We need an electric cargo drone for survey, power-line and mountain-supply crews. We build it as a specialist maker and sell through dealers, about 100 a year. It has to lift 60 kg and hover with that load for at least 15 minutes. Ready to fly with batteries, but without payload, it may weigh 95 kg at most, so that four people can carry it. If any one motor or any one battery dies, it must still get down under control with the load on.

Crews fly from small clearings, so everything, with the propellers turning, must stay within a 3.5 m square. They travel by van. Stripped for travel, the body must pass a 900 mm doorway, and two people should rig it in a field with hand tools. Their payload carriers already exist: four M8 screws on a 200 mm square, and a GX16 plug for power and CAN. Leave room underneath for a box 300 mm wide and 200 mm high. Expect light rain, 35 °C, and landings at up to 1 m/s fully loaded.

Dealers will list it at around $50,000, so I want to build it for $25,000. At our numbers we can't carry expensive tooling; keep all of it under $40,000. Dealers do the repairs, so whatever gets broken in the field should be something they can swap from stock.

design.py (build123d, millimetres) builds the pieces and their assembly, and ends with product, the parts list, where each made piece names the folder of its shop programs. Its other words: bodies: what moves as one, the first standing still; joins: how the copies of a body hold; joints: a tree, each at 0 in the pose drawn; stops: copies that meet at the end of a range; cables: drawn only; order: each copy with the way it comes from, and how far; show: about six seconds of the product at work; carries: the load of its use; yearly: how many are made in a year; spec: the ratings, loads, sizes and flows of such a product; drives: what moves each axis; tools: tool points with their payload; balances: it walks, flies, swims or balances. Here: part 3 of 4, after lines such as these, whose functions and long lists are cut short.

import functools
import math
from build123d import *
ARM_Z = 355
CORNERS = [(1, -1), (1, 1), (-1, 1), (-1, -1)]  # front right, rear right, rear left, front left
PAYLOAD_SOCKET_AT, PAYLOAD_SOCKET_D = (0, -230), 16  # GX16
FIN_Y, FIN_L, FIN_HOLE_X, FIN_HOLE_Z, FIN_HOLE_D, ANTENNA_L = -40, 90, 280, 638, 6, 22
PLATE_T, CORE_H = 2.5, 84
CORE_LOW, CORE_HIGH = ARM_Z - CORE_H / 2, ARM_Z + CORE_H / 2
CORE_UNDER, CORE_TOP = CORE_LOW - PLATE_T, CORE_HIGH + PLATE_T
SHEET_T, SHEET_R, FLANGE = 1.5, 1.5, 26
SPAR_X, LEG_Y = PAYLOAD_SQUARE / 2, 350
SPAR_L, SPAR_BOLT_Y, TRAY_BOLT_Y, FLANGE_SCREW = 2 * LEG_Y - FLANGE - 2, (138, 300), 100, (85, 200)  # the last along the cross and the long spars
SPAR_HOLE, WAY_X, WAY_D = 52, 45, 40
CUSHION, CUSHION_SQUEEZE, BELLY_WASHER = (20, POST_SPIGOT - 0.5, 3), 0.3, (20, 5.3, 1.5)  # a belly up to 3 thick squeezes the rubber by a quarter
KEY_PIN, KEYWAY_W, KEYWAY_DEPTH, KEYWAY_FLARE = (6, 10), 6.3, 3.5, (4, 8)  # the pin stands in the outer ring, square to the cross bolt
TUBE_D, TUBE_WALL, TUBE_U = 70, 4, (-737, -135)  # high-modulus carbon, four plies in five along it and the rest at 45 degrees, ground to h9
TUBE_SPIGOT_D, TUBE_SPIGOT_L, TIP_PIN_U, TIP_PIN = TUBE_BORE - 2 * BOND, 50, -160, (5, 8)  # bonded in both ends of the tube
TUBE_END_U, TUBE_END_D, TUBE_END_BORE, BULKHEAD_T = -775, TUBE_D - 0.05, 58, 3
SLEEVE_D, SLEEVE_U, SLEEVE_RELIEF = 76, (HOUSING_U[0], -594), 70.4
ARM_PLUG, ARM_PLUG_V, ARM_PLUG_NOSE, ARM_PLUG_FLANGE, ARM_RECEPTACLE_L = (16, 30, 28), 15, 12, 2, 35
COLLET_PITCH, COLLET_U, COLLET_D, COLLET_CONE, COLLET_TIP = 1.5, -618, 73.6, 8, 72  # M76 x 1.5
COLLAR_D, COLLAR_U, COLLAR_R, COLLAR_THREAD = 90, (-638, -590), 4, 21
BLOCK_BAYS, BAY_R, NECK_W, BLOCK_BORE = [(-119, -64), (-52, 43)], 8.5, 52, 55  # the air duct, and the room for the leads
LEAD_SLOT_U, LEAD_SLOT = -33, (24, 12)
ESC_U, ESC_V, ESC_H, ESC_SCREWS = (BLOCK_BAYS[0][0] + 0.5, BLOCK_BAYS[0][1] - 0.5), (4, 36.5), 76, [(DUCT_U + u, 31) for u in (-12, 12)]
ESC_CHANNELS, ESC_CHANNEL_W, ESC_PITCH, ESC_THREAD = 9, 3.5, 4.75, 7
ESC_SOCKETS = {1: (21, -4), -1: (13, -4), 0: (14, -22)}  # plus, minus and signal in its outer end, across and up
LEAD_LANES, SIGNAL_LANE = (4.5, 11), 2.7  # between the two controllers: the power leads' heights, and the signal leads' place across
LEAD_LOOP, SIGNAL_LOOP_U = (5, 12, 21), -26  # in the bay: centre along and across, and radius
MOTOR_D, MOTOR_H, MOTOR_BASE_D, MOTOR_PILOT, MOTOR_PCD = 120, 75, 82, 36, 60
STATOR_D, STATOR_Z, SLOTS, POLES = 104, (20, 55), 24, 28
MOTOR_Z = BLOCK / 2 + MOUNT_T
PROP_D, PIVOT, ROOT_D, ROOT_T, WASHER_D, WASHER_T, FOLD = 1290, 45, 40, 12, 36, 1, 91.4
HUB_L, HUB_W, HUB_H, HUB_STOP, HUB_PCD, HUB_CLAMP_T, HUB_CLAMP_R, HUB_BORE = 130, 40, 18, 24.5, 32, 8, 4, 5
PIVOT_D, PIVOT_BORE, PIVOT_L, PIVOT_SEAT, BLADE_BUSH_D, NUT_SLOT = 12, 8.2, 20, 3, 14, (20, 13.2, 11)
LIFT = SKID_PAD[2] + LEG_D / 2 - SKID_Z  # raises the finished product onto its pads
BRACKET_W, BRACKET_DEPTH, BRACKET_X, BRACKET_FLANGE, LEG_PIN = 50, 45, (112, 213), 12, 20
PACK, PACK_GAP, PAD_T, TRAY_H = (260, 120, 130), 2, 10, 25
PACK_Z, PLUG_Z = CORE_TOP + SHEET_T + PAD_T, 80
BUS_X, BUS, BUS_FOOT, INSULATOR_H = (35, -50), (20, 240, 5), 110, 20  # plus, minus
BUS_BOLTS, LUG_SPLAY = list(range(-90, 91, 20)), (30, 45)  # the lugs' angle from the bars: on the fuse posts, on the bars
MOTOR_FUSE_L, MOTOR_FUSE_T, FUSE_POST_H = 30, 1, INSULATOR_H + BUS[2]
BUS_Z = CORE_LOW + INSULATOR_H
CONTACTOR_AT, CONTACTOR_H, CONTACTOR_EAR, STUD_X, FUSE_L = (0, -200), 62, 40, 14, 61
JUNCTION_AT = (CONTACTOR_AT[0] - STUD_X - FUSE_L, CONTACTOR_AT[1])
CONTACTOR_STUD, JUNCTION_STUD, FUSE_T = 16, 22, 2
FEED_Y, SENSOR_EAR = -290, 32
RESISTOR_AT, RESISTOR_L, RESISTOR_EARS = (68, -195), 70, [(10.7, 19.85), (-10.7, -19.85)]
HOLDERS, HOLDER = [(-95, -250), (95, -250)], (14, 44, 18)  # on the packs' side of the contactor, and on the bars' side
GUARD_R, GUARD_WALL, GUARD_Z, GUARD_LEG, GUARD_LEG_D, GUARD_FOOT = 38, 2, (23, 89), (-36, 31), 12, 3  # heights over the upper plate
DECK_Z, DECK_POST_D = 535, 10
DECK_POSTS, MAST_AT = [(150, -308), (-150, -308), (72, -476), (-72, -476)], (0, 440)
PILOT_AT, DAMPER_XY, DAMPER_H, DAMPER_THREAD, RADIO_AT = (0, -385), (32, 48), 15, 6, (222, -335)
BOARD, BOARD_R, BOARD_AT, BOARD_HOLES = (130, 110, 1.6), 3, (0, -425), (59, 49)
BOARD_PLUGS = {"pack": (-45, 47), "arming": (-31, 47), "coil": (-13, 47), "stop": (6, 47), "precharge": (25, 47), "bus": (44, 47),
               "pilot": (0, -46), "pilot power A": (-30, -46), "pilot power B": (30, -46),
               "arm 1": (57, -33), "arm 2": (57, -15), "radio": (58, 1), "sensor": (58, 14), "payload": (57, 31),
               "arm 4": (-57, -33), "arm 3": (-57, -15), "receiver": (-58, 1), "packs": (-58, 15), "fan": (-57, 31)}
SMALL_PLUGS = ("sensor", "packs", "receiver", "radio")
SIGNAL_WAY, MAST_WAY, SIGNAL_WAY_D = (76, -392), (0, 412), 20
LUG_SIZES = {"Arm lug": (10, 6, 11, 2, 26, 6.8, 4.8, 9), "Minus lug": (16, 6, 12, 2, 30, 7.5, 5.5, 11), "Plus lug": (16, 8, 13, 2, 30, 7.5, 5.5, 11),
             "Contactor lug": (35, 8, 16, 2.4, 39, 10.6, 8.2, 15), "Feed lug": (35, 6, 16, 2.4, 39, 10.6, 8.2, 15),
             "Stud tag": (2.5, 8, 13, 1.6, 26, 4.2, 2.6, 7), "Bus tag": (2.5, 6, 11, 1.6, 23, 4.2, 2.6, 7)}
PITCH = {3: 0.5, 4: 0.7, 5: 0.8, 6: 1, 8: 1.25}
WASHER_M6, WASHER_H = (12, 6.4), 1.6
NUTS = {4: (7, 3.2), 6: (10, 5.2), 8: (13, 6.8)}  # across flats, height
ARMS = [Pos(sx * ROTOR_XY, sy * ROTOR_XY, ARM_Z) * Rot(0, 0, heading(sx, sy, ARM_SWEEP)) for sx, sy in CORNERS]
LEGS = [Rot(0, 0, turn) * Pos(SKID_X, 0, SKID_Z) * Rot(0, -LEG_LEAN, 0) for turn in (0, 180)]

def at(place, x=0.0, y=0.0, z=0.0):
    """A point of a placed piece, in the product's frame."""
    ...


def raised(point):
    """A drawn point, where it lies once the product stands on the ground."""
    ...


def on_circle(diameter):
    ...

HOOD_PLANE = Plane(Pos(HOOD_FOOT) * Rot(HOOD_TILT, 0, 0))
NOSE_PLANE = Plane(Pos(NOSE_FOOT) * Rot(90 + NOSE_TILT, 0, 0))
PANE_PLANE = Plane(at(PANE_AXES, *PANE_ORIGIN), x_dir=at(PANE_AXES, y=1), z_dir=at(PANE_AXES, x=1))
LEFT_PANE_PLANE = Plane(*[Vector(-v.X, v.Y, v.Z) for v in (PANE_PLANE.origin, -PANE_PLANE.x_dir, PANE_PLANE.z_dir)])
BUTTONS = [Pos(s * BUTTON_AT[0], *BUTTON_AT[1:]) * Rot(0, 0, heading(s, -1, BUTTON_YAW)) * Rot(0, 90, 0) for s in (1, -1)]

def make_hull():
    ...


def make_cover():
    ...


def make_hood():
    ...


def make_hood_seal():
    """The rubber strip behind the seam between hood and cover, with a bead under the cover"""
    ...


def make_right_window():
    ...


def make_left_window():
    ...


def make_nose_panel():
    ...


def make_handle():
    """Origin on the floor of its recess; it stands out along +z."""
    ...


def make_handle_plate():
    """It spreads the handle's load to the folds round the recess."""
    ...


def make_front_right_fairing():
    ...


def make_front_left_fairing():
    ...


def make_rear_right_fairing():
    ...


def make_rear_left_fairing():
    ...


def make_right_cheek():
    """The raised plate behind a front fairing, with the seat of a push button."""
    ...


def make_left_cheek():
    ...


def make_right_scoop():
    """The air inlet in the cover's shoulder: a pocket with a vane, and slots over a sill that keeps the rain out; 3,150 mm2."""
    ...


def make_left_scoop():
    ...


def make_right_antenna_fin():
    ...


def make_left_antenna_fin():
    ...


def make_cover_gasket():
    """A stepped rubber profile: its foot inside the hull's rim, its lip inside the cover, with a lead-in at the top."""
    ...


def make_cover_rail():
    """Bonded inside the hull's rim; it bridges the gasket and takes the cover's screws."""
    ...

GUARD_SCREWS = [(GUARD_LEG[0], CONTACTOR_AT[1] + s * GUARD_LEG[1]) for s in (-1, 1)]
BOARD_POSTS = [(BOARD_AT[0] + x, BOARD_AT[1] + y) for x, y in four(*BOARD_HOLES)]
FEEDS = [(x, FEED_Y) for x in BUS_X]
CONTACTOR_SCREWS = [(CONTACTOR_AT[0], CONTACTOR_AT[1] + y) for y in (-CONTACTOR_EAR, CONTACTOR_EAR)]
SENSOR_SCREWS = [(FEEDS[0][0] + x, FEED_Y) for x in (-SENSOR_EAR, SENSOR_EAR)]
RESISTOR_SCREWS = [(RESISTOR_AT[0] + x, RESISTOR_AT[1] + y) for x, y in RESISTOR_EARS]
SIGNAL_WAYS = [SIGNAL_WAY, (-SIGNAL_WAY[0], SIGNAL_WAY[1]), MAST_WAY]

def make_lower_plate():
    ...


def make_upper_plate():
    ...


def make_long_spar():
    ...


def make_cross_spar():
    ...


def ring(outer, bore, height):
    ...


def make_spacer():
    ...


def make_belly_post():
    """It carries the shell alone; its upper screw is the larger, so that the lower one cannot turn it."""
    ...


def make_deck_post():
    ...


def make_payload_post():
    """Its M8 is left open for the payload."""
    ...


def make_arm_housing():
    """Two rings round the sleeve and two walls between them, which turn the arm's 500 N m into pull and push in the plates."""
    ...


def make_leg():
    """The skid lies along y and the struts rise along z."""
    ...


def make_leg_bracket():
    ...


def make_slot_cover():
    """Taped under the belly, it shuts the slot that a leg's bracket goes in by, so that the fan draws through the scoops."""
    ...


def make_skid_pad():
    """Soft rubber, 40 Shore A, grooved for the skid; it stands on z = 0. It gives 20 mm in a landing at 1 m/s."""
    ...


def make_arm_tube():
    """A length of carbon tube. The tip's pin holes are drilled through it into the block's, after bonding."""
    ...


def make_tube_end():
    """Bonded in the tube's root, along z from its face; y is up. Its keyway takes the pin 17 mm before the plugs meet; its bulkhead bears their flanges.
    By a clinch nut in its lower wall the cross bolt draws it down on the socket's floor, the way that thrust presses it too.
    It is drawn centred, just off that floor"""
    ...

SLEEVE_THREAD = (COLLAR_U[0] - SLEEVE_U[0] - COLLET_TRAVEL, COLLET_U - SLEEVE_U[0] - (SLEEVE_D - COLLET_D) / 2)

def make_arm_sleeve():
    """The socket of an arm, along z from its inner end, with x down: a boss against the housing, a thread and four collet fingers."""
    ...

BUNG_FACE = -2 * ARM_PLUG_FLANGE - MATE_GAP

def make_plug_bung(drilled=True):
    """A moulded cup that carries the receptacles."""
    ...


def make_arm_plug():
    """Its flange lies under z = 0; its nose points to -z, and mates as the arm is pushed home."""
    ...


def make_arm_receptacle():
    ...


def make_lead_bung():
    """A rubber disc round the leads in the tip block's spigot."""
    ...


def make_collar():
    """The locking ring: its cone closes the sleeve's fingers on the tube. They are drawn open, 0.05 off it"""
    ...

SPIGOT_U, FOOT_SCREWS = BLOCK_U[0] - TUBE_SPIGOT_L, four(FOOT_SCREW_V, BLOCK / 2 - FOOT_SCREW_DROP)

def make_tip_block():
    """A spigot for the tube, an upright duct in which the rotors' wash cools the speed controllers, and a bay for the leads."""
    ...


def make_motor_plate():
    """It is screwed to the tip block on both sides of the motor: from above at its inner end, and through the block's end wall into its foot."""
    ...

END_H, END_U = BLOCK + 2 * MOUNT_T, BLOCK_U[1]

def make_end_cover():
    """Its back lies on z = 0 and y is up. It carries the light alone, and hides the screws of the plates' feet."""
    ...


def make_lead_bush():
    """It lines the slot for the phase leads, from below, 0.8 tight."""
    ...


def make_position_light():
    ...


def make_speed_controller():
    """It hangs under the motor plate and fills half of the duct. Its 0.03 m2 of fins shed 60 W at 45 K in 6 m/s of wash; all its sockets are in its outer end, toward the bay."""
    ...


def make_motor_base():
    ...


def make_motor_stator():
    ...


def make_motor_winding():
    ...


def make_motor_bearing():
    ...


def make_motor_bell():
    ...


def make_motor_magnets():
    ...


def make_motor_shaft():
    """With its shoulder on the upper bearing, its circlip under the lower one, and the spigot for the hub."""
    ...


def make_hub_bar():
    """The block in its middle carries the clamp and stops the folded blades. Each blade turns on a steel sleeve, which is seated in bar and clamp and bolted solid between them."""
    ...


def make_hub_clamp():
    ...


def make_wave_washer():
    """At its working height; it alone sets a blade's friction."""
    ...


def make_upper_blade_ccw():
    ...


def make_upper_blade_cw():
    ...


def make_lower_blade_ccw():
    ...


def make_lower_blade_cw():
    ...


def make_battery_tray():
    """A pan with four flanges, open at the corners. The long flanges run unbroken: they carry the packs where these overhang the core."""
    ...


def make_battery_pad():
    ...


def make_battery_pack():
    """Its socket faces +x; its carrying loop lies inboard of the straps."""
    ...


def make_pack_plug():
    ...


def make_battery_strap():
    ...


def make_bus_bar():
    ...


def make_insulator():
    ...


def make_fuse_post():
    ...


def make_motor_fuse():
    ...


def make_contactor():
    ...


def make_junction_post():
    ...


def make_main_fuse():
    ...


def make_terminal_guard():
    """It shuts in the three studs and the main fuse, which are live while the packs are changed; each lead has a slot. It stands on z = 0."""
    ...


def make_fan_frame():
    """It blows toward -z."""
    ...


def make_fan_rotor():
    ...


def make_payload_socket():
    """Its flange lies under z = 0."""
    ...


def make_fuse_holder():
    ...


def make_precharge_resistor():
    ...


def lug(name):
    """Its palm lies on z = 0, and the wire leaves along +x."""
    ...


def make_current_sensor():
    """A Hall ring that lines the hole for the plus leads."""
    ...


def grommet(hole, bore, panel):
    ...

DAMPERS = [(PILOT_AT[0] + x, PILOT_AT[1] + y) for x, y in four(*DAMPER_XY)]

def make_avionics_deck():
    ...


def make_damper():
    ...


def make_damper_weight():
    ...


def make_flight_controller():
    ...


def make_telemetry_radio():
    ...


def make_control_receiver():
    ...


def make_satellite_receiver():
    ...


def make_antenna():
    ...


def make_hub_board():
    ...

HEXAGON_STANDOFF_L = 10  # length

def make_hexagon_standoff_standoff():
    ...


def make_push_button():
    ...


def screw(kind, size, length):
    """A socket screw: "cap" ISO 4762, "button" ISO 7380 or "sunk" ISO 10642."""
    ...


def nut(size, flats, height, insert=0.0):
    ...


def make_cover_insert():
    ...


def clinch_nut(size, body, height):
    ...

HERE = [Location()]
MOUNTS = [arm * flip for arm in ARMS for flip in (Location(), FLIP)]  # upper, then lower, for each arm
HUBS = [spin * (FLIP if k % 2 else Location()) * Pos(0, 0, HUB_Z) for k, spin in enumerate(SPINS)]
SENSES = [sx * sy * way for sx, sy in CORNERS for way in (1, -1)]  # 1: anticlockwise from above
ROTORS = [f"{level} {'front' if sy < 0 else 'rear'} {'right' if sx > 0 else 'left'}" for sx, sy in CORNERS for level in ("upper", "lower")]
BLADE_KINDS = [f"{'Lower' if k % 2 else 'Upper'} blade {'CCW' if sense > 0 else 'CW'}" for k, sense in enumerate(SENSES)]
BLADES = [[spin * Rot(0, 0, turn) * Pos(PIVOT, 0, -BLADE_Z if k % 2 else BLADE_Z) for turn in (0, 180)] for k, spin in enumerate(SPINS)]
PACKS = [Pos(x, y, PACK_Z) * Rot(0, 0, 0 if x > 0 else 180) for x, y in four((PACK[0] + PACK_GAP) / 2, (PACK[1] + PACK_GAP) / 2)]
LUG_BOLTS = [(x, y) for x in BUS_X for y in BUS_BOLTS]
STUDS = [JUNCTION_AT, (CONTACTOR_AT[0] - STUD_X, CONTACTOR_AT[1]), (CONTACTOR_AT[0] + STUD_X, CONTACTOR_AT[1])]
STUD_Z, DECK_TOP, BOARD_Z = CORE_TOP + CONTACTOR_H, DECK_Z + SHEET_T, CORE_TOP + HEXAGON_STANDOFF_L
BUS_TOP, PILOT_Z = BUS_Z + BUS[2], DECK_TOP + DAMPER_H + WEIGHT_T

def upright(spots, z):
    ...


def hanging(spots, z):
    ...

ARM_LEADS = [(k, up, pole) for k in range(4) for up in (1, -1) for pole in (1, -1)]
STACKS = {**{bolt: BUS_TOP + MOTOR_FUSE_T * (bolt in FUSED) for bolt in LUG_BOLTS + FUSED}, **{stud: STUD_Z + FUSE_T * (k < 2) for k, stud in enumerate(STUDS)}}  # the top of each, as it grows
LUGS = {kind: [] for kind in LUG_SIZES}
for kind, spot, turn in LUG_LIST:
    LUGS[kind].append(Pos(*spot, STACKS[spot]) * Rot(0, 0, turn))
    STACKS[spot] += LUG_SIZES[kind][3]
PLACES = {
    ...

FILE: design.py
    "Terminal guard": [Pos(0, 0, CORE_TOP)], "Guard screw": upright(GUARD_SCREWS, CORE_TOP + GUARD_FOOT), "Guard nut": hanging(GUARD_SCREWS, CORE_HIGH),
    **LUGS, "Lug bolt": [Pos(*bolt, STACKS[bolt]) for bolt in LUG_BOLTS], "Lug nut": hanging(LUG_BOLTS, BUS_Z), "Fuse holder": upright(HOLDERS, CORE_TOP),
    "Precharge resistor": upright([RESISTOR_AT], CORE_TOP), "Resistor screw": upright(RESISTOR_SCREWS, CORE_TOP + 2), "Resistor nut": hanging(RESISTOR_SCREWS, CORE_HIGH),
    "Contactor": upright([CONTACTOR_AT], CORE_TOP), "Contactor screw": upright(CONTACTOR_SCREWS, CORE_TOP + 5), "Contactor nut": hanging(CONTACTOR_SCREWS, CORE_HIGH),
    "Junction post": upright([JUNCTION_AT], CORE_TOP), "Main fuse": [Pos(JUNCTION_AT[0] + FUSE_L / 2, JUNCTION_AT[1], STUD_Z)], "Stud nut": [Pos(*stud, STACKS[stud]) for stud in STUDS],
    "Current sensor": upright(FEEDS[:1], CORE_TOP), "Sensor screw": upright(SENSOR_SCREWS, CORE_TOP + 3), "Sensor nut": hanging(SENSOR_SCREWS, CORE_HIGH),
    "Feed grommet": upright(FEEDS[1:], CORE_HIGH), "Signal grommet": upright(SIGNAL_WAYS, CORE_HIGH),
    "Hub board": upright([BOARD_AT], BOARD_Z), "Board standoff": upright(BOARD_POSTS, CORE_TOP), "Board screw": hanging(BOARD_POSTS, CORE_HIGH) + upright(BOARD_POSTS, BOARD_Z + BOARD[2]),
    "Deck post": upright([*DECK_POSTS, MAST_AT], CORE_TOP), "Deck screw": hanging([*DECK_POSTS, MAST_AT], CORE_HIGH) + upright(DECK_POSTS, DECK_TOP), "Avionics deck": [Pos(0, 0, DECK_Z)],
    "Damper": upright(DAMPERS, DECK_TOP), "Damper screw": hanging(DAMPERS, DECK_Z), "Damper weight": upright([PILOT_AT], DECK_TOP + DAMPER_H),
    "Flight controller": upright([PILOT_AT], PILOT_Z), "Weight screw": upright(DAMPERS, PILOT_Z + 2),
    "Antenna": upright([(FIN_HOLE_X, FIN_Y), (-FIN_HOLE_X, FIN_Y)], FIN_HOLE_Z), "Telemetry radio": upright([RADIO_AT], DECK_TOP), "Control receiver": upright([(-RADIO_AT[0], RADIO_AT[1])], DECK_TOP), "Satellite receiver": upright([MAST_AT], DECK_Z),
}


def placed(name, piece):
    """Every copy of a piece, raised onto the ground; the pod's panels are drawn in place."""
    return [Pos(0, 0, LIFT) * place * piece for place in PLACES.get(name, HERE)]

# Blade bolts are torqued solid on their sleeves. They, the spar bolts, studs, fan and handle have nylon-insert nuts. The other screws in metal are set with medium threadlocker;
# only the cover screws and cross bolts, which are undone in the field, go in dry, the latter with a nylon locking patch and at 6 N m.
SCREWS = {"Cover screw": ("button", 5, 10), "Spar bolt": ("cap", 6, 100), "Leg bolt": ("cap", 6, 100), "Tray bolt": ("button", 5, 10), "Cross bolt": ("cap", 6, 20), "Bung bolt": ("cap", 6, 100),
          "Housing screw": ("cap", 6, 12), "Flange screw": ("button", 5, 8), "Belly screw": ("button", 5, 12), "Post screw": ("button", 6, 12), "Payload screw": ("cap", 6, 20),
          "Plate screw": ("sunk", 5, 12), "Foot screw": ("sunk", 5, 16), "End screw": ("sunk", 4, 12), "Controller screw": ("sunk", 3, 10), "Motor screw": ("sunk", 6, 16),
          "Hub screw": ("cap", 5, 45), "Blade bolt": ("button", 8, 40), "Insulator screw": ("button", 6, 10), "Bar screw": ("button", 6, 12), "Fuse screw": ("button", 6, 10),
          "Lug bolt": ("cap", 6, 16), "Contactor screw": ("button", 5, 10), "Sensor screw": ("button", 4, 8), "Guard screw": ("button", 4, 10), "Board screw": ("button", 3, 6), "Deck screw": ("button", 5, 12),
          "Damper screw": ("button", 4, 6), "Weight screw": ("button", 4, 10), "Resistor screw": ("button", 3, 6), "Fan screw": ("button", 4, 12)}

if __name__ == "__main__":
    assembly = Compound(children=[
        *placed("Hull", make_hull()),  # Hull
        *placed("Cover", make_cover()),  # Cover
        *placed("Hood", make_hood()),  # Hood
        *placed("Right window", make_right_window()),  # Right window
        *placed("Left window", make_left_window()),  # Left window
        *placed("Nose panel", make_nose_panel()),  # Nose panel
        *placed("Handle", make_handle()),  # Handle
        *placed("Handle plate", make_handle_plate()),  # Handle plate
        *placed("Front right fairing", make_front_right_fairing()),  # Front right fairing
        *placed("Front left fairing", make_front_left_fairing()),  # Front left fairing
        *placed("Rear right fairing", make_rear_right_fairing()),  # Rear right fairing
        *placed("Rear left fairing", make_rear_left_fairing()),  # Rear left fairing
        *placed("Right cheek", make_right_cheek()),  # Right cheek
        *placed("Left cheek", make_left_cheek()),  # Left cheek
        *placed("Right scoop", make_right_scoop()),  # Right scoop
        *placed("Left scoop", make_left_scoop()),  # Left scoop
        *placed("Right antenna fin", make_right_antenna_fin()),  # Right antenna fin
        *placed("Left antenna fin", make_left_antenna_fin()),  # Left antenna fin
        *placed("Cover rail", make_cover_rail()),  # Cover rail
        *placed("Cover gasket", make_cover_gasket()),  # Cover gasket
        *placed("Hood seal", make_hood_seal()),  # Hood seal
        *placed("Push button", make_push_button()),  # Push button
        *placed("Lower plate", make_lower_plate()),  # Lower plate
        *placed("Upper plate", make_upper_plate()),  # Upper plate
        *placed("Long spar", make_long_spar()),  # Long spar
        *placed("Cross spar", make_cross_spar()),  # Cross spar
        *placed("Spacer", make_spacer()),  # Spacer
        *placed("Arm housing", make_arm_housing()),  # Arm housing
        *placed("Belly post", make_belly_post()),  # Belly post
        *placed("Payload post", make_payload_post()),  # Payload post
        *placed("Payload socket", make_payload_socket()),  # Payload socket
        *placed("Fan frame", make_fan_frame()),  # Fan frame
        *placed("Fan rotor", make_fan_rotor()),  # Fan rotor
        *placed("Leg", make_leg()),  # Leg
        *placed("Leg bracket", make_leg_bracket()),  # Leg bracket
        *placed("Skid pad", make_skid_pad()),  # Skid pad
        *placed("Slot cover", make_slot_cover()),  # Slot cover
        *placed("Arm sleeve", make_arm_sleeve()),  # Arm sleeve
        *placed("Collar", make_collar()),  # Collar
        *placed("Arm tube", make_arm_tube()),  # Arm tube
        *placed("Tube end", make_tube_end()),  # Tube end
        *placed("Plug bung", make_plug_bung()),  # Plug bung
        *placed("Arm plug", make_arm_plug()),  # Arm plug
        *placed("Arm receptacle", make_arm_receptacle()),  # Arm receptacle
        *placed("Tip block", make_tip_block()),  # Tip block
        *placed("Lead bung", make_lead_bung()),  # Lead bung
        *placed("Motor plate", make_motor_plate()),  # Motor plate
        *placed("End cover", make_end_cover()),  # End cover
        *placed("Position light", make_position_light()),  # Position light
        *placed("Speed controller", make_speed_controller()),  # Speed controller
        *placed("Motor base", make_motor_base()),  # Motor base
        *placed("Motor stator", make_motor_stator()),  # Motor stator
        *placed("Motor winding", make_motor_winding()),  # Motor winding
        *placed("Motor bearing", make_motor_bearing()),  # Motor bearing
        *placed("Motor bell", make_motor_bell()),  # Motor bell
        *placed("Motor magnets", make_motor_magnets()),  # Motor magnets
        *placed("Motor shaft", make_motor_shaft()),  # Motor shaft
        *placed("Hub bar", make_hub_bar()),  # Hub bar
        *placed("Hub clamp", make_hub_clamp()),  # Hub clamp
        *placed("Upper blade CCW", make_upper_blade_ccw()),  # Upper blade CCW
        *placed("Upper blade CW", make_upper_blade_cw()),  # Upper blade CW
        *placed("Lower blade CCW", make_lower_blade_ccw()),  # Lower blade CCW
        *placed("Lower blade CW", make_lower_blade_cw()),  # Lower blade CW
        *placed("Battery tray", make_battery_tray()),  # Battery tray
        *placed("Battery pad", make_battery_pad()),  # Battery pad
        *placed("Battery pack", make_battery_pack()),  # Battery pack
        *placed("Pack plug", make_pack_plug()),  # Pack plug
        *placed("Battery strap", make_battery_strap()),  # Battery strap
        *placed("Bus bar", make_bus_bar()),  # Bus bar
        *placed("Insulator", make_insulator()),  # Insulator
        *placed("Contactor", make_contactor()),  # Contactor
        *placed("Junction post", make_junction_post()),  # Junction post
        *placed("Main fuse", make_main_fuse()),  # Main fuse
        *placed("Motor fuse", make_motor_fuse()),  # Motor fuse
        *placed("Fuse post", make_fuse_post()),  # Fuse post
        *placed("Terminal guard", make_terminal_guard()),  # Terminal guard
        *placed("Fuse holder", make_fuse_holder()),  # Fuse holder
        *placed("Precharge resistor", make_precharge_resistor()),  # Precharge resistor
        *placed("Arm lug", lug("Arm lug")),  # Arm lug
        *placed("Minus lug", lug("Minus lug")),  # Minus lug
        *placed("Plus lug", lug("Plus lug")),  # Plus lug
        *placed("Contactor lug", lug("Contactor lug")),  # Contactor lug
        *placed("Feed lug", lug("Feed lug")),  # Feed lug
        *placed("Stud tag", lug("Stud tag")),  # Stud tag
        *placed("Bus tag", lug("Bus tag")),  # Bus tag
        *placed("Current sensor", make_current_sensor()),  # Current sensor
        *placed("Hub board", make_hub_board()),  # Hub board
        *placed("Board standoff", make_hexagon_standoff_standoff()),  # Board standoff
        *placed("Deck post", make_deck_post()),  # Deck post
        *placed("Avionics deck", make_avionics_deck()),  # Avionics deck
        *placed("Damper", make_damper()),  # Damper
        *placed("Damper weight", make_damper_weight()),  # Damper weight
        *placed("Flight controller", make_flight_controller()),  # Flight controller
        *placed("Telemetry radio", make_telemetry_radio()),  # Telemetry radio
        *placed("Control receiver", make_control_receiver()),  # Control receiver
        *placed("Satellite receiver", make_satellite_receiver()),  # Satellite receiver
        *placed("Friction washer", ring(WASHER_D, PIVOT_D + 0.2, WASHER_T)),  # Friction washer
        *placed("Wave washer", make_wave_washer()),  # Wave washer
        *placed("Pivot sleeve", ring(PIVOT_D - 0.04, PIVOT_BORE, PIVOT_L)),  # Pivot sleeve
        *placed("Blade bush", ring(BLADE_BUSH_D - 0.04, PIVOT_D + 0.02, ROOT_T)),  # Blade bush
        *placed("Belly washer", ring(*BELLY_WASHER)),  # Belly washer
        *placed("Handle washer", ring(*WASHER_M6, WASHER_H)),  # Handle washer
        *placed("Lead bush", make_lead_bush()),  # Lead bush
        *placed("Antenna", make_antenna()),  # Antenna
        *placed("Leg pin", ring(6, 3.6, BRACKET_W)),  # Leg pin
        *placed("Key pin", ring(KEY_PIN[0], 3.6, KEY_PIN[1])),  # Key pin
        *placed("Tip pin", ring(TIP_PIN[0], 3, TIP_PIN[1])),  # Tip pin
        *placed("Cover insert", make_cover_insert()),  # Cover insert
        *placed("Spar grommet", grommet(WAY_D, 32, SHEET_T)),  # Spar grommet
        *placed("Feed grommet", grommet(WAY_D, 32, PLATE_T)),  # Feed grommet
        *placed("Signal grommet", grommet(SIGNAL_WAY_D, 15, PLATE_T)),  # Signal grommet
        *placed("Belly cushion", ring(*CUSHION)),  # Belly cushion
        *placed("Push button nut", nut(19, 22, 3)),  # Push button nut
        *placed("Socket nut", nut(PAYLOAD_SOCKET_D, 19, 3)),  # Socket nut
        *placed("Handle nut", nut(6, NUTS[6][0], 3)),  # Handle nut
        *placed("Handle lock nut", nut(6, *NUTS[6], 1.8)),  # Handle lock nut
        *placed("Spar nut", nut(6, *NUTS[6], 1.8)),  # Spar nut
        *placed("Blade nut", nut(8, *NUTS[8], 2.4)),  # Blade nut
        *placed("Fan nut", nut(4, *NUTS[4], 1.8)),  # Fan nut
        *placed("Lug nut", clinch_nut(6, 11, 4)),  # Lug nut
        *placed("Stud nut", nut(8, *NUTS[8], 2.4)),  # Stud nut
        *placed("Cross bolt nut", clinch_nut(6, 11, 4)),  # Cross bolt nut
        *placed("Payload nut", clinch_nut(6, 11, 4)),  # Payload nut
        *placed("Flange nut", clinch_nut(5, 8.7, 2)),  # Flange nut
        *placed("Contactor nut", clinch_nut(5, 8.7, 2)),  # Contactor nut
        *placed("Sensor nut", clinch_nut(4, 7.9, 2)),  # Sensor nut
        *placed("Guard nut", clinch_nut(4, 7.9, 2)),  # Guard nut
        *placed("Resistor nut", clinch_nut(3, 6.3, 1.5)),  # Resistor nut
        *placed("Cover screw", screw(*SCREWS["Cover screw"])),  # Cover screw
        *placed("Spar bolt", screw(*SCREWS["Spar bolt"])),  # Spar bolt
        *placed("Leg bolt", screw(*SCREWS["Leg bolt"])),  # Leg bolt
        *placed("Tray bolt", screw(*SCREWS["Tray bolt"])),  # Tray bolt
        *placed("Cross bolt", screw(*SCREWS["Cross bolt"])),  # Cross bolt
        *placed("Bung bolt", screw(*SCREWS["Bung bolt"])),  # Bung bolt
        *placed("Housing screw", screw(*SCREWS["Housing screw"])),  # Housing screw
        *placed("Flange screw", screw(*SCREWS["Flange screw"])),  # Flange screw
        *placed("Belly screw", screw(*SCREWS["Belly screw"])),  # Belly screw
        *placed("Post screw", screw(*SCREWS["Post screw"])),  # Post screw
        *placed("Payload screw", screw(*SCREWS["Payload screw"])),  # Payload screw
        *placed("Fan screw", screw(*SCREWS["Fan screw"])),  # Fan screw
        *placed("Plate screw", screw(*SCREWS["Plate screw"])),  # Plate screw
        *placed("Foot screw", screw(*SCREWS["Foot screw"])),  # Foot screw
        *placed("End screw", screw(*SCREWS["End screw"])),  # End screw
        *placed("Controller screw", screw(*SCREWS["Controller screw"])),  # Controller screw
        *placed("Motor screw", screw(*SCREWS["Motor screw"])),  # Motor screw
        *placed("Hub screw", screw(*SCREWS["Hub screw"])),  # Hub screw
        *placed("Blade bolt", screw(*SCREWS["Blade bolt"])),  # Blade bolt
        *placed("Insulator screw", screw(*SCREWS["Insulator screw"])),  # Insulator screw
        *placed("Bar screw", screw(*SCREWS["Bar screw"])),  # Bar screw
        *placed("Fuse screw", screw(*SCREWS["Fuse screw"])),  # Fuse screw
        *placed("Lug bolt", screw(*SCREWS["Lug bolt"])),  # Lug bolt
        *placed("Contactor screw", screw(*SCREWS["Contactor screw"])),  # Contactor screw
        *placed("Sensor screw", screw(*SCREWS["Sensor screw"])),  # Sensor screw
        *placed("Guard screw", screw(*SCREWS["Guard screw"])),  # Guard screw
        *placed("Board screw", screw(*SCREWS["Board screw"])),  # Board screw
        *placed("Deck screw", screw(*SCREWS["Deck screw"])),  # Deck screw
        *placed("Damper screw", screw(*SCREWS["Damper screw"])),  # Damper screw
        *placed("Weight screw", screw(*SCREWS["Weight screw"])),  # Weight screw
        *placed("Resistor screw", screw(*SCREWS["Resistor screw"])),  # Resistor screw
    ])


# ---------------------------------------------------------------- The product

def every(*names):
    return [f"{name}-{k + 1}" for name in names for k in range(len(PLACES.get(name, HERE)))]


def share(name, index, shares):
    """The copies of a piece that belong to one arm, rotor or side."""
    count = len(PLACES[name]) // shares
    return every(name)[index * count:(index + 1) * count]


def blades_of(rotor):
    first = 2 * BLADE_KINDS[:rotor].count(BLADE_KINDS[rotor])
    return every(BLADE_KINDS[rotor])[first:first + 2]


def spar_of(place):
    """The spar in which a spacer or a clinch nut stands."""
    x, y, _ = place.position
    return f"Cross spar-{1 + (y < 0)}" if abs(y) > SPAR_L / 2 else f"Long spar-{1 + (x < 0)}"


def way(place, x=0, y=0, z=0):
    return list(at(place, x, y, z) - place.position)


def made(name, material, finish, **more):
    return {name: {"folder": name.lower().replace(" ", "_"), "material": material, "finish": finish, **more}}


def bought(name, what, material, finish, grams, **more):
    return {name: {"bought": what, "material": material, "finish": finish, "grams": grams, **more}}


def thread(size, spot, start, end, male=False, pitch=None):
    return {"male": male, "d": size, "pitch": pitch or PITCH[size], "from": [*spot, start], "to": [*spot, end]}


WHITE, BLACK, ALLOY = "#f2f2f2 paint", "black anodised", "aluminium 6061-T6"
MOTOR = "brushless outrunner motor 10435, 60 KV, 14S, 12 N m, 23 N m peak, two 6002-2RS bearings"
ARM_CONNECTOR = "two poles of 80 A, 150 A peak, and four signal pins, keyed"
FAN_UNIT = "axial fan 120 x 120 x 25, 12 V 3.6 W, 135 m3/h"
BUTTON = "panel push button 19 mm, latching, flush, silver contacts, 2 A at 60 V DC"
STANDARD = {"cap": "ISO4762", "button": "ISO7380", "sunk": "ISO10642"}
PRINTED = ["Front right fairing", "Front left fairing", "Rear right fairing", "Rear left fairing", "Right cheek", "Left cheek", "Right scoop", "Left scoop"]
PIECES = [
    *[made(name, "PC-ABS", WHITE) for name in ("Hull", "Cover", "Hood", "Nose panel")], *[made(name, "PC", "clear") for name in ("Right window", "Left window")],
    *[made(name, "PA12", WHITE) for name in PRINTED], *[made(name, "PA12", "dark grey plastic") for name in ("Right antenna fin", "Left antenna fin", "Cover rail", "Terminal guard")], made("Plug bung", "PA6-GF30 V0", "black plastic"),
    made("Handle", "alloy steel 42CrMo4", "blackened steel"), made("Lead bung", "rubber EPDM", "black rubber"), made("Skid pad", "rubber EPDM", "black rubber"), made("Slot cover", "ABS", "#f2f2f2 plastic"), made("Damper weight", "stainless steel 304", "stainless steel"),
    *[made(name, "aluminium 7075-T6", BLACK) for name in ("Lower plate", "Upper plate")], *[made(name, "aluminium 5052-H32", BLACK) for name in ("Long spar", "Cross spar", "Battery tray")],
    made("Avionics deck", "aluminium 5052-H32", "aluminium"), *[made(name, ALLOY, "aluminium") for name in ("Spacer", "Belly post", "Deck post", "Handle plate")],
    *[made(name, ALLOY, BLACK) for name in ("Arm housing", "Leg bracket", "Payload post", "Tube end", "Tip block", "Motor plate", "End cover")], made("Leg", ALLOY, WHITE),
    bought("Arm tube", "high-modulus UD carbon tube 70 x 62, pitch fibre, at least 320 GPa in bending, ground to h9, cut to 602, white", "carbon fibre", WHITE, 865),
    made("Arm sleeve", ALLOY, WHITE, threads=[thread(SLEEVE_D, (0, 0), *SLEEVE_THREAD[::-1], True, COLLET_PITCH)]), made("Collar", ALLOY, BLACK, threads=[thread(SLEEVE_D, (0, 0), 0, COLLAR_THREAD, False, COLLET_PITCH)]),
    *[made(name, "aluminium 7075-T6", "aluminium") for name in ("Hub bar", "Hub clamp")],
    made("Battery pad", "foam", "black foam"), made("Bus bar", "copper", "tin"), made("Hub board", "FR4", "green"),
    bought("Motor base", MOTOR, "aluminium", "#3a3a3c paint", 230, threads=[thread(6, spot, 0, 13) for spot in on_circle(MOTOR_PCD)]), bought("Motor stator", MOTOR, "electrical steel", "steel", 560),
    bought("Motor winding", MOTOR, "copper", "copper", 300), bought("Motor bearing", MOTOR, "bearing steel", "steel", 30), bought("Motor shaft", MOTOR, "steel", "steel", 70),
    bought("Motor bell", MOTOR, "aluminium", "#3a3a3c paint", 250, threads=[thread(5, spot, MOTOR_H, MOTOR_H - 12) for spot in on_circle(HUB_PCD)]), bought("Motor magnets", MOTOR, "neodymium and steel", "nickel", 280),
    *[bought(kind, f"folding propeller blade 51 x 18 in, carbon, {kind.lower().replace(' blade', '')}", "carbon fibre", "black plastic", 190) for kind in dict.fromkeys(BLADE_KINDS)],
    bought("Friction washer", "acetal washer 12.2 x 36 x 1", "acetal (POM)", "black plastic", 1.3), bought("Wave washer", "wave spring washer 20 x 28 x 0.3, 40 N", "spring steel", "bright steel", 0.7, flexible=True),
    bought("Pivot sleeve", "spacer sleeve 12 x 8.2 x 20, hardened, ground to f7", "bearing steel", "steel", 9.5), bought("Blade bush", "PTFE-lined plain bush 12 x 14 x 12", "steel, lined with PTFE", "steel", 3.5),
    bought("Arm plug", f"power plug, {ARM_CONNECTOR}", "PA6", "black plastic", 18), bought("Arm receptacle", f"power receptacle, {ARM_CONNECTOR}", "PA6", "black plastic", 20),
    *[bought(kind, f"bare ring terminal {area} mm2, M{stud}", "copper, tinned", "tin", round(1.5 + area / 4, 1)) for kind, (area, stud, *_) in LUG_SIZES.items()],
    bought("Precharge resistor", "wirewound resistor 22 ohm 50 W in an aluminium case", "aluminium", "brass", 30), bought("Fuse holder", "in-line holder with blade fuse 5 A 80 V", "PA6", "black plastic", 12),
    bought("Speed controller", "brushless speed controller 14S, 60 V, 80 A, 150 A peak, potted, finned, with sockets for all its leads", "aluminium", "black anodised", 170, threads=[thread(3, spot, 0, -ESC_THREAD) for spot in ESC_SCREWS]),
    bought("Position light", "LED position light 12 V 2 W, sealed", "PC", "#1c1c20 plastic", 18),
    bought("Battery pack", "lithium battery pack 14S 51.8 V 35 Ah, 175 A, 350 A peak, 15 mOhm, with fuse, thermistors and CAN cell monitor", "lithium cells", "#202022 plastic", 6600),
    bought("Pack plug", "anti-spark battery plug, two poles and four signal pins, keyed, 175 A, 350 A peak", "PA6", "red plastic", 30), bought("Battery strap", "webbing strap 25 mm with cam buckle", "fabric", "black fabric", 35),
    *[bought(name, f"standoff insulator 20 x {height}, M6 both ends", "bakelite", "red plastic", grams, threads=[thread(6, (0, 0), 0, 9), thread(6, (0, 0), height, height - 9)])
      for name, height, grams in (("Insulator", INSULATOR_H, 14), ("Fuse post", FUSE_POST_H, 17))],
    bought("Contactor", "sealed DC contactor 600 A, 100 V, magnetically latching, set and reset coils 48 V 30 W that cut themselves off", "PA6", "black plastic", 380, threads=[thread(8, (x, 0), CONTACTOR_H, CONTACTOR_H + CONTACTOR_STUD, True) for x in (STUD_X, -STUD_X)]),
    bought("Junction post", "insulated junction post M8", "bakelite", "red plastic", 70, threads=[thread(8, (0, 0), CONTACTOR_H, CONTACTOR_H + JUNCTION_STUD, True), thread(6, (0, 0), 0, 12)]),
    bought("Main fuse", "ANL fuse 750 A 80 V", "copper", "brass", 30), bought("Motor fuse", "MIDI bolt-down fuse 100 A 70 V", "copper", "tin", 4), bought("Current sensor", "Hall current sensor 1200 A, 5 V, bore 32", "PA6", "blue plastic", 55),
    bought("Flight controller", "flight controller 5 V 3 W with two power inputs, triple inertial unit and barometer", "aluminium", "orange plastic", 110),
    bought("Telemetry radio", "telemetry radio 900 MHz, 12 V 3 W", "aluminium", "black plastic", 70), bought("Control receiver", "control receiver 2.4 GHz with a switch output, 12 V 1 W", "ABS", "black plastic", 45),
    bought("Satellite receiver", "GNSS receiver with compass, 5 V 1 W", "ABS", "black plastic", 60, threads=[thread(5, (0, 0), -9, 0, True)]),
    bought("Damper", "silicone gel mount 15 x 15 M4, two tapped holes, 0.6 N/mm", "silicone", "blue rubber", 5, threads=[thread(4, (0, 0), 0, DAMPER_THREAD), thread(4, (0, 0), DAMPER_H, DAMPER_H - DAMPER_THREAD)]),
    bought("Fan frame", FAN_UNIT, "PBT-GF30", "black plastic", 101), bought("Fan rotor", FAN_UNIT, "PBT-GF30", "black plastic", 70),
    bought("Payload socket", "circular panel socket GX16, four pins, 5 A", "zinc", "nickel", 9, threads=[thread(PAYLOAD_SOCKET_D, (0, 0), 0, 9, True, 1)]),
    bought("Socket nut", "panel nut M16 x 1", "brass", "nickel", 3, threads=[thread(PAYLOAD_SOCKET_D, (0, 0), 0, 3, False, 1)]),
    bought("Board standoff", "hexagon standoff M3 x 10, female-female, 5.5 across flats, brass", "brass", "brass", 1.76, threads=[thread(3, (0, 0), 0, 5), thread(3, (0, 0), HEXAGON_STANDOFF_L, 5)]),
    bought("Push button", BUTTON, "stainless steel 304", "stainless steel", 25, threads=[thread(19, (0, 0), 0, -16, True, 1)]), bought("Push button nut", "panel nut M19 x 1", "brass", "nickel", 4, threads=[thread(19, (0, 0), 0, 3, False, 1)]),
    bought("Antenna", "helical stub antenna 6 x 22, 900 MHz and 2.4 GHz, with coaxial lead and snap-on plug", "brass", "brass", 3), bought("Lead bush", "oval rubber bush for a 24 x 12 slot", "rubber", "black rubber", 1),
    bought("Cover gasket", "EPDM lip seal profile 21 x 5, cut to length", "rubber EPDM", "dark grey rubber", 110), bought("Hood seal", "EPDM beaded sealing strip 26 x 2.7, cut to length", "rubber EPDM", "dark grey rubber", 16),
    bought("Spar grommet", "rubber grommet for a 40 mm hole, 40 x 32, 1.5 mm panel", "rubber", "black rubber", 6), bought("Feed grommet", "rubber grommet for a 40 mm hole, 40 x 32, 2.5 mm panel", "rubber", "black rubber", 6),
    bought("Signal grommet", "rubber grommet for a 20 mm hole, 20 x 15, 2.5 mm panel", "rubber", "black rubber", 2), bought("Leg pin", "slotted spring pin ISO 8752 6 x 50", "spring steel", "blackened steel", 7),
    bought("Key pin", "slotted spring pin ISO 8752 6 x 10", "spring steel", "blackened steel", 1.4), bought("Tip pin", "slotted spring pin ISO 8752 5 x 8, stainless", "stainless spring steel 301", "stainless steel", 0.8),
    bought("Belly cushion", "EPDM washer 11.5 x 20 x 3", "rubber EPDM", "black rubber", 0.7), bought("Belly washer", "penny washer 5.3 x 20 x 1.5", "steel", "blackened steel", 3.4),
    *[{name: {"bought": f"{STANDARD[kind]} M{size}x{length}", **({"finish": "blackened steel"} if kind == "sunk" or name == "Belly screw" else {})}} for name, (kind, size, length) in SCREWS.items()],
    *[{name: {"bought": what}} for name, what in {"Handle lock nut": "ISO7040 M6", "Spar nut": "ISO7040 M6", "Lug nut": "CLINCH M6", "Stud nut": "ISO7040 M8", "Cross bolt nut": "CLINCH M6",
                                                  "Contactor nut": "CLINCH M5", "Sensor nut": "CLINCH M4", "Resistor nut": "CLINCH M3", "Cover insert": "INSERT M5x8", "Blade nut": "ISO7040 M8", "Fan nut": "ISO10511 M4",
                                                  "Payload nut": "CLINCH M6", "Flange nut": "CLINCH M5", "Guard nut": "CLINCH M4"}.items()],
    *[{name: {"bought": what, "finish": "blackened steel"}} for name, what in {"Handle nut": "ISO4035 M6", "Handle washer": "ISO7089 M6"}.items()],
]

BODIES, JOINTS, STOPS = {"frame": ["Lower plate-1"]}, [], []
for k, rotor in enumerate(ROTORS):
    BODIES[f"{rotor} rotor"] = [copy for name in ("Motor bell", "Motor magnets", "Motor shaft", "Hub bar", "Hub clamp", "Hub screw", "Blade bolt", "Blade nut", "Pivot sleeve", "Friction washer", "Wave washer") for copy in share(name, k, 8)]
    JOINTS.append({"name": f"{rotor} rotor", "type": "hinge", "on": "frame", "moves": f"{rotor} rotor", "at": list(raised(HUBS[k].position)), "axis": [0, 0, SENSES[k]]})
    for letter, copy, bush, place, washer in zip("AB", blades_of(k), share("Blade bush", k, 8), BLADES[k], share("Friction washer", k, 8)[2:]):
        name = f"{rotor} blade {letter}"
        BODIES[name] = [copy, bush]
        JOINTS.append({"name": name, "type": "hinge", "on": f"{rotor} rotor", "moves": name, "at": list(raised(place.position)), "axis": [0, 0, 1], "range": [-FOLD, FOLD], "holds_by": [washer, copy]})
        STOPS += [{"joint": name, "at": end, "between": [copy, f"Hub bar-{k + 1}"]} for end in (-FOLD, FOLD)]

JOINS = [
    *[[copy, "Hull-1", "glue"] for copy in every(*PRINTED[:6], "Nose panel", "Cover rail", "Cover gasket", "Slot cover")],
    *[[copy, "Hood-1", "glue"] for copy in every("Nose panel", "Right window", "Left window", "Hood seal")],
    *[[f"{side} window-1", f"{other}-1", "glue"] for side in ("Right", "Left") for other in (f"Front {side.lower()} fairing", f"{side} cheek")],
    *[[copy, "Cover-1", "glue"] for copy in every(*PRINTED[6:], "Right antenna fin", "Left antenna fin")],
    ["Antenna-1", "Right antenna fin-1", "glue"], ["Antenna-2", "Left antenna fin-1", "glue"], *[[copy, f"Motor plate-{k + 1}", "press"] for k, copy in enumerate(every("Lead bush"))],
    *[[copy, f"Cover rail-{k // 2 + 1}", "press"] for k, copy in enumerate(every("Cover insert"))],  # melted in
    *[[copy, f"Bus bar-{k // len(BUS_BOLTS) + 1}", "press"] for k, copy in enumerate(every("Lug nut"))],
    *[[copy, spar_of(place), how] for name, how in (("Spacer", "glue"), ("Flange nut", "press"), ("Payload nut", "press")) for copy, place in zip(every(name), PLACES[name])],
    *[[bush, copy, "glue"] for k in range(8) for bush, copy in zip(share("Blade bush", k, 8), blades_of(k))],
    *[[copy, f"{other}-{k // 2 + 1}", how] for name, other, how in (("Arm receptacle", "Plug bung", "glue"), ("Arm plug", "Tube end", "glue"), ("Tip pin", "Tip block", "press")) for k, copy in enumerate(every(name))],
    *[[copy, f"Battery pack-{k + 1}", "press"] for k, copy in enumerate(every("Pack plug"))],  # held by its sprung contacts, and pulled by hand
    *[[copy, "Upper plate-1", "press"] for copy in share("Cross bolt nut", 1, 2) + every("Contactor nut", "Sensor nut", "Guard nut", "Resistor nut")],  # the hardened kind, for 7075
    *[[f"{one}-{k}", f"{other}-{k}", how] for k in range(1, 5) for one, other, how in (("Tip block", "Arm tube", "glue"), ("Position light", "End cover", "glue"), ("Leg pin", "Leg bracket", "press"), ("Arm sleeve", "Arm housing", "glue"),
                                                                                        ("Tube end", "Arm tube", "glue"), ("Lead bung", "Tip block", "glue"), ("Key pin", "Arm housing", "press"), ("Cross bolt nut", "Tube end", "press"))],
    *[[copy, f"Leg-{k // 2 + 1}", "glue"] for name in ("Leg bracket", "Skid pad") for k, copy in enumerate(every(name))],
    *[[copy, "Avionics deck-1", "glue"] for copy in every("Telemetry radio", "Control receiver")], *[[copy, "Upper plate-1", "glue"] for copy in every("Fuse holder")], ["Battery pad-1", "Battery tray-1", "glue"],  # adhesive tape
    *[[copy, other, "tie"] for k, copy in enumerate(every("Battery strap")) for other in ("Battery tray-1", *share("Battery pack", k % 2, 2))],  # buckled
]


def put(copies, source=None, travel=30, **more):
    return {"put": copies, **({"from": list(source), "travel": travel} if source else {}), **more}


def group(name, steps, source, travel, **more):
    return [{"group": name, "steps": steps}, put([f"@{name}"], source, travel, **more)]


ABOVE, BELOW = (0, 0, 1), (0, 0, -1)
MOTOR_PARTS = ("Motor base", "Motor stator", "Motor winding", "Motor bearing", "Motor bell", "Motor magnets", "Motor shaft")


def drive_steps(k):
    """A motor and its controller on their plate, and the plate on the tip block."""
    out, back = way(MOUNTS[k], z=1), way(MOUNTS[k], z=-1)
    return [*group(f"{ROTORS[k]} drive", [put(share("Motor plate", k, 8)), put(share("Lead bush", k, 8), back), put([copy for name in MOTOR_PARTS for copy in share(name, k, 8)], out), put(share("Motor screw", k, 8), back),
                                          put(share("Speed controller", k, 8), back), put(share("Controller screw", k, 8), out)], out, 100), put(share("Plate screw", k, 8), out)]


def bung_steps(k):
    """The receptacles go in from outside, through the socket, leads and lugs first, while the core is still open."""
    out = way(ARMS[k], x=1)
    return group(f"receptacles {k + 1}", [put(share("Plug bung", k, 4)), put(share("Arm receptacle", k, 4), out, 50)], out, 260)


def root_steps(k):
    return group(f"root {k + 1}", [put(share("Arm housing", k, 4)), put(share("Arm sleeve", k, 4), way(ARMS[k], x=1), 120), put(share("Key pin", k, 4), way(ARMS[k], y=1))], ABOVE, 100)


def spar_steps(name, k):
    """A spar gets its clinch nuts and spacers from its open side."""
    spar, opening = f"{name}-{k + 1}", Vector(way(PLACES[name][k], z=1))
    spacers, nuts = ([(copy, place) for kind in kinds for copy, place in zip(every(kind), PLACES[kind]) if spar_of(place) == spar] for kinds in (["Spacer"], ["Flange nut", "Payload nut"]))
    steps = [put([spar]), *[put([copy for copy, place in nuts if (place.position.Z - ARM_Z) * s < 0], path=[[0, 0, 5 * s], list(opening * 30)]) for s in (1, -1)], put([copy for copy, _ in spacers], opening)]
    return group(spar.lower(), steps + [put(share("Spar grommet", k, 2), opening)] * (name == "Cross spar"), ABOVE, 100)


def lug_steps(*kinds):
    """Lugs go on from above, the lowest of each stack first."""
    stacked = sorted((round(place.position.Z, 1), copy) for kind in kinds for copy, place in zip(every(kind), LUGS[kind]))
    return [put([copy for z, copy in stacked if z == level], ABOVE) for level in sorted({z for z, _ in stacked})]


def arm_steps(k):
    out, back = way(ARMS[k], x=1), way(ARMS[k], x=-1)
    root = group(f"plugs {k + 1}", [put(share("Tube end", k, 4)), put([f"Cross bolt nut-{k + 1}"], ABOVE, 70), put(share("Arm plug", k, 4), back, 50)], back, 70)
    tip = group(f"tip {k + 1}", [put(share("Tip block", k, 4)), put(share("Lead bung", k, 4), back)], out, 70)
    end = group(f"end {k + 1}", [put(share("End cover", k, 4)), put(share("Position light", k, 4), back)], out, 30)
    steps = [put(share("Arm tube", k, 4)), *root, *tip, *[put([pin], side) for pin, side in zip(share("Tip pin", k, 4), (ABOVE, BELOW))],
             *drive_steps(2 * k), *drive_steps(2 * k + 1), put(share("Foot screw", k, 4), out), *end, put(share("End screw", k, 4), out)]
    return [put(share("Collar", k, 4), out, 60), *group(f"arm {k + 1}", steps, out, 220)]


def propeller_steps(k):
    out, washers = way(HUBS[k], z=1), share("Friction washer", k, 8)
    blades = [step for blade_, bush in zip(blades_of(k), share("Blade bush", k, 8)) for step in group(blade_.lower(), [put([blade_]), put([bush], out)], out, 80)]
    steps = [put(share("Hub bar", k, 8)), put(share("Pivot sleeve", k, 8), out), put(washers[:2], out), *blades, put(washers[2:], out), put(share("Wave washer", k, 8), out),
             put(share("Hub clamp", k, 8), out), put(share("Blade bolt", k, 8), out, 50), put(share("Blade nut", k, 8), way(HUBS[k], z=-1))]
    return [*group(f"{ROTORS[k]} propeller", steps, out, 60), put(share("Hub screw", k, 8), out, 55)]


def hull_steps():
    nuts = [put([copy], path=[[0, 0, 7], [30 * sx, 30 * sy, 0]]) for copy, (sx, sy) in zip(every("Fan nut"), CORNERS)]
    steps = [put(every("Hull")), put(every("Fan frame", "Fan rotor"), ABOVE), put(every("Fan screw", "Payload socket"), BELOW), *nuts, put(every("Socket nut"), ABOVE)]
    return [put(share("Belly cushion", 0, 2), BELOW), *group("hull", steps, BELOW, 260), put(share("Belly cushion", 1, 2), BELOW), put(every("Belly washer"), BELOW), put(every("Belly screw"), BELOW)]


def leg_steps(k):
    return group(f"leg {k + 1}", [put(share("Leg", k, 2)), put(share("Leg bracket", k, 2), way(LEGS[k], z=1), 70), put(share("Leg pin", k, 2), (0, 1, 0), 60), put(share("Skid pad", k, 2), BELOW)], BELOW, 120)

def cheek_steps(k, side):
    steps = [put([f"{side} cheek-1"]), put(share("Push button", k, 2), way(BUTTONS[k], z=1), 50), put(share("Push button nut", k, 2), way(BUTTONS[k], z=-1), 50)]
    return group(f"{side.lower()} cheek", steps, way(ARMS[3 * k], x=1), 60)


ORDER = [
    put(every("Lower plate")), put(every("Belly post"), BELOW), put(every("Post screw"), ABOVE), put(every("Insulator", "Fuse post"), ABOVE), put(every("Insulator screw")[:-1], BELOW),
    *[step for k in range(2) for step in group(f"bus {k + 1}", [put(share("Bus bar", k, 2)), put(share("Lug nut", k, 2), BELOW)], ABOVE, 50)], put(every("Bar screw"), ABOVE),
    put(every("Motor fuse"), ABOVE),
    *[step for k in range(4) for step in root_steps(k)], *[step for name in ("Long spar", "Cross spar") for k in range(2) for step in spar_steps(name, k)],
    put(share("Housing screw", 0, 2) + share("Flange screw", 0, 2), BELOW), put(every("Payload post"), BELOW), put(every("Payload screw"), BELOW, 80),
    *[step for k in range(4) for step in bung_steps(k)], *lug_steps("Arm lug"), put(every("Fuse screw"), ABOVE),
    *group("upper deck", [put(every("Upper plate")), put(every("Contactor nut", "Sensor nut", "Guard nut", "Resistor nut"), BELOW),
                          put(share("Cross bolt nut", 1, 2) + every("Feed grommet", "Signal grommet"), ABOVE), put(every("Deck post", "Junction post", "Board standoff"), ABOVE),
                          put(every("Deck screw")[:5] + every("Insulator screw")[-1:] + every("Board screw")[:4], BELOW)], ABOVE, 60),
    put(share("Housing screw", 1, 2) + share("Flange screw", 1, 2) + every("Spar bolt"), ABOVE, 110), put(every("Bung bolt"), BELOW, 110),
    put(every("Contactor", "Current sensor", "Precharge resistor", "Fuse holder", "Hub board"), ABOVE), put(every("Contactor screw", "Sensor screw", "Resistor screw") + every("Board screw")[4:], ABOVE),
    put(every("Main fuse"), ABOVE), *lug_steps(*list(LUGS)[1:]), put(every("Lug bolt", "Stud nut"), ABOVE), put(every("Terminal guard"), ABOVE, 100), put(every("Guard screw"), ABOVE, 110),
    put(every("Battery tray"), ABOVE), put(every("Tray bolt"), ABOVE), put(every("Spar nut"), BELOW),
    *hull_steps(), *leg_steps(0), *leg_steps(1), put(every("Leg bolt"), ABOVE, 110), put(every("Slot cover"), BELOW),
    *[put([f"{name}-1"], way(arm, x=1), 130) for name, arm in zip(("Front right fairing", "Rear right fairing", "Rear left fairing", "Front left fairing"), ARMS)], *cheek_steps(0, "Right"), *cheek_steps(1, "Left"),
    *[put([f"{side} window-1"], path=[list(plane.z_dir * -15), [0, 0, 250]]) for side, plane in (("Right", PANE_PLANE), ("Left", LEFT_PANE_PLANE))],
    *group("hood", [put(every("Hood")), put(every("Hood seal"), -HOOD_PLANE.z_dir, 120)], HOOD_PLANE.z_dir, 150),
    *group("nose", [put(every("Handle")), *[put(every(name), (0, 1, 0)) for name in ("Handle nut", "Handle washer", "Nose panel", "Handle plate", "Handle lock nut")]], NOSE_PLANE.z_dir, 160),
    *group("avionics", [put(every("Avionics deck")), put(every("Damper", "Telemetry radio", "Control receiver"), ABOVE), put(every("Damper screw"), BELOW), put(every("Damper weight"), ABOVE),
                        put(every("Flight controller"), ABOVE), put(every("Weight screw"), ABOVE)], None, 0, path=[[0, 0, 10], [0, 300, 0], [0, 0, 150]]),
    put(every("Deck screw")[5:], ABOVE), put(every("Satellite receiver"), ABOVE), put(every("Cover gasket"), ABOVE), *[put([f"Cover rail-{k + 1}"], (-s, 0, 0), 25) for k, s in enumerate((1, -1))],
    *[put([copy], way(place, z=1)) for copy, place in zip(every("Cover insert"), PLACES["Cover insert"])],
    put(every("Battery pad"), ABOVE), put(every("Battery pack"), ABOVE, 150), put(every("Battery strap"), in_place="tied"), *[put([copy], way(place, x=1), 14) for copy, place in zip(every("Pack plug"), PACKS)],
    *group("cover", [put(every("Cover")), put(every("Right scoop", "Left scoop"), BELOW, 100), put(every("Right antenna fin", "Left antenna fin"), ABOVE), put(every("Antenna"), BELOW)], ABOVE, 280),
    *[put([copy], way(place, z=1)) for copy, place in zip(every("Cover screw"), PLACES["Cover screw"])],
    *[step for k in range(4) for step in arm_steps(k)], put(every("Cross bolt"), BELOW, 180),
    *[step for k in range(8) for step in propeller_steps(k)],
]


def cable(diameter, colour, *points):
    """A cable through points of the frame; it runs evenly from each to the next."""
    points = [raised(point) for point in points]
    legs = [(b - a).normalized() for a, b in zip(points, points[1:])]
    ways = [legs[0], *(a + b for a, b in zip(legs, legs[1:])), legs[-1]]
    return {"d": diameter, "finish": f"{colour} rubber", "through": [["frame", list(point), list(way_.normalized())] for point, way_ in zip(points, ways)]}


def plug(name, rise=0):
    x, y = BOARD_PLUGS[name]
    return BOARD_AT[0] + x, BOARD_AT[1] + y, BOARD_Z + BOARD[2] + (4 if name in SMALL_PLUGS else 9) + rise


def tail(kind, index=0, straight=14):
    """Where the wire leaves a lug, and the straight length behind it."""
    _, _, width, _, length, tube, *_ = LUG_SIZES[kind]
    return [at(LUGS[kind][index], length - width / 2 + more, 0, tube / 2) for more in (0, straight)]


def through_spar(sx, sy, dx, dz):
    return [(sx * WAY_X + dx, sy * (LEG_Y - FLANGE / 2 + dy), ARM_Z + dz) for dy in (-25, 0, 18)]


def into_receptacle(k, v, z):
    return [at(ARMS[k], u, v, z) for u in (SLEEVE_U[0] - 14, SLEEVE_U[0] + 4, TUBE_END_U + BUNG_FACE + ARM_PLUG_FLANGE - ARM_RECEPTACLE_L)]


def along_arm(k, start, end):
    """From a plug's back, past the cross bolt and through the lead bung."""
    return [at(ARMS[k], u, *spot) for u, spot in ((TUBE_END_U + ARM_PLUG[2], start), (TUBE_U[0] + 20, start), (SPIGOT_U - 30, end), (SPIGOT_U + 20, end))]


def to_controller(k, up, pole):
    """Laced flat between the two speed controllers, then round a loop in the bay: a drive lifts out far enough to be unplugged. Pole 0 is the signal lead, whose loop stands upright."""
    (v, z), bay, turns = ESC_SOCKETS[pole], BLOCK_BAYS[1][0], [math.radians(turn) for turn in range(0, 181, 45)]
    if pole:
        lane, (centre_u, centre_v, r) = (0, up * pole * LEAD_LANES[pole != up]), LEAD_LOOP
        loop = [(centre_u + r * math.sin(turn), centre_v - r * math.cos(turn), lane[1]) for turn in turns]
    else:
        lane, r = (SIGNAL_LANE, 0), -z / 2
        loop = [(SIGNAL_LOOP_U + r * math.sin(turn), v, r * math.cos(turn) - r) for turn in turns]
    gap = [(u, *lane) for u in (ESC_U[0] - 8, *ESC_U, bay)]
    return [at(MOUNTS[2 * k + (up < 0)], *point) for point in (*gap, *loop, (bay, v, z), (ESC_U[1], v, z))]


def power_cables(k, up, pole):
    """One pole of one speed controller: from its fuse or bar to the receptacle, and from the plug on."""
    (sx, sy), colour = CORNERS[k], "red" if pole > 0 else "black"
    pin, start = (up * ARM_PLUG_V, 9 * pole), tail("Arm lug", ARM_LEADS.index((k, up, pole)), 10)
    lane, height = {(1, 1): 82, (-1, 1): -16, (1, -1): -6, (-1, -1): -78}[sx, pole], ARM_Z + 9 + 5 * up * sy
    core = [(lane, start[0].Y + sy * 52, height), (0.7 * lane + 0.3 * sx * WAY_X, sy * 170, height), (sx * (WAY_X + 12 * (sx == pole)) - 4 * sx * sy * up, sy * 245, ARM_Z - 10 + 4 * pole), *through_spar(sx, sy, -7 * sy * up, 7 * pole)]
    return [cable(6.5, colour, *start, *core, *into_receptacle(k, *pin)), cable(6.5, colour, *along_arm(k, pin, pin), *to_controller(k, up, pole))]


def signal_way(sx, dx, dy):
    return [(sx * SIGNAL_WAY[0] + dx, SIGNAL_WAY[1] + dy, z) for z in (CORE_TOP + 30, CORE_TOP, CORE_HIGH - 14)]


def down_signal_way(name, dx, dy, rise=22):
    """From a socket of the hub board into the core."""
    return [plug(name), plug(name, rise), *signal_way(math.copysign(1, BOARD_PLUGS[name][0]), dx, dy)]


def along_keel(sx, dx, dz):
    return [*through_spar(sx, -1, dx, dz)[::-1], *[(sx * 78 + dx, y, ARM_Z + 24 + dz / 2) for y in (-200, -100, 100, 200)], *through_spar(sx, 1, dx, dz)]


def arm_cables(k):
    """Signal and light leads from the hub board, and each motor's three phases."""
    (sx, sy), cables = CORNERS[k], []
    for mount, up in zip(MOUNTS[2 * k:2 * k + 2], (1, -1)):
        pin = (up * ARM_PLUG_V, 0)
        cables += [cable(3, "white", *down_signal_way(f"arm {k + 1}", 2 * up, 3 * sy, 26 + 2 * up), *(along_keel(sx, 2 * up, 0) if sy > 0 else []), *into_receptacle(k, *pin)),
                   cable(2.5, "white", *along_arm(k, pin, pin), *to_controller(k, up, 0))]
        cables += [cable(4.5, "black", at(mount, ESC_U[1], 15 + v, 12), at(mount, BLOCK_BAYS[1][0], 13 + v, 13), at(mount, LEAD_SLOT_U - 2, 4 + v, 24), at(mount, LEAD_SLOT_U + 1, v, 41),
                         at(mount, LEAD_SLOT_U - 2.5, v, 51), at(mount, -40, v, MOTOR_Z + STATOR_Z[0] - 6)) for v in (-6, 0, 6)]
    return [*cables, cable(2.5, "grey", *along_arm(k, (ARM_PLUG_V - 4, 0), (0, 0)), at(ARMS[k], END_U - 5))]


def pack_cables(k):
    """Its leads swing out behind the window: to the fuse, down to the minus bar, and the cell monitor's to the hub board."""
    (sx, sy), cables = CORNERS[k], []
    for pole, colour in ((1, "red"), (-1, "black"), (0, "grey")):
        x, z, lane = PACK[0] + 36, PACK_Z + PLUG_Z + 6 * pole, 10 * (sy > 0)
        y = sy * (PACK[1] + PACK_GAP) / 2 - 18
        side = [(x, y, z), (x, y - 30, z + lane / 2), *([(x + 2, -40, z + 27), (x + 4, -105, z + 27)] if sy > 0 else []), (x - 14, -215 - lane, z + lane), (x - 70, -262 - lane, z + lane)]
        side = [(sx * x, y, z) for x, y, z in side]
        if pole > 0:
            way_in = [[(30, -275, z), (-18, -274, z - 16)], [(130, -215, z + 12), (40, -142, z + 6), (-30, -134, z - 14)], [(-190, -212, z), (-160, -156, z - 16)], [(-160, -258, z - 14)]][k]
            cables.append(cable(8, colour, *side, *way_in, *tail("Plus lug", k, 24)[::-1]))
        elif pole < 0:
            hole, end = (FEEDS[1][0] + 6 * sx, FEED_Y + 6 * sy), tail("Minus lug", k, 10)
            cables.append(cable(8, colour, *side, (hole[0] + 45 * sx, hole[1], z - 10), (*hole, CORE_TOP + 25), (*hole, CORE_HIGH - 4), (hole[0], FEED_Y + 40, ARM_Z + 16 + 5 * sy),
                                (end[1].X + sx * (4 + 3 * sy), end[1].Y - 45, ARM_Z - 6 + 4 * sy), *end[::-1]))
        else:
            cables.append(cable(3, colour, *side, (sx * 110, -295, z - 2), (sx * 25 - 40, -365, z - 10), plug("packs", 45), plug("packs")))
    return cables


def feed_cable(k, dx):
    """From the contactor through the Hall sensor to the plus bar."""
    start, end, x = tail("Contactor lug", k, 12), tail("Feed lug", k, 10), FEEDS[0][0] + dx
    bow = [(17, -270, STUD_Z - 4)] if k == 0 else [(85, -214, STUD_Z + 8), (92, -246, STUD_Z + 8), (66, -281, STUD_Z - 2)]
    return cable(11, "red", *start, *bow, (x, FEED_Y - 4, CORE_TOP + 24), (x, FEED_Y + 2, CORE_HIGH - 4), (x, FEED_Y + 42, ARM_Z + 12), (end[1].X + 1.5 * dx, end[1].Y - 45, ARM_Z - 8), *end[::-1])
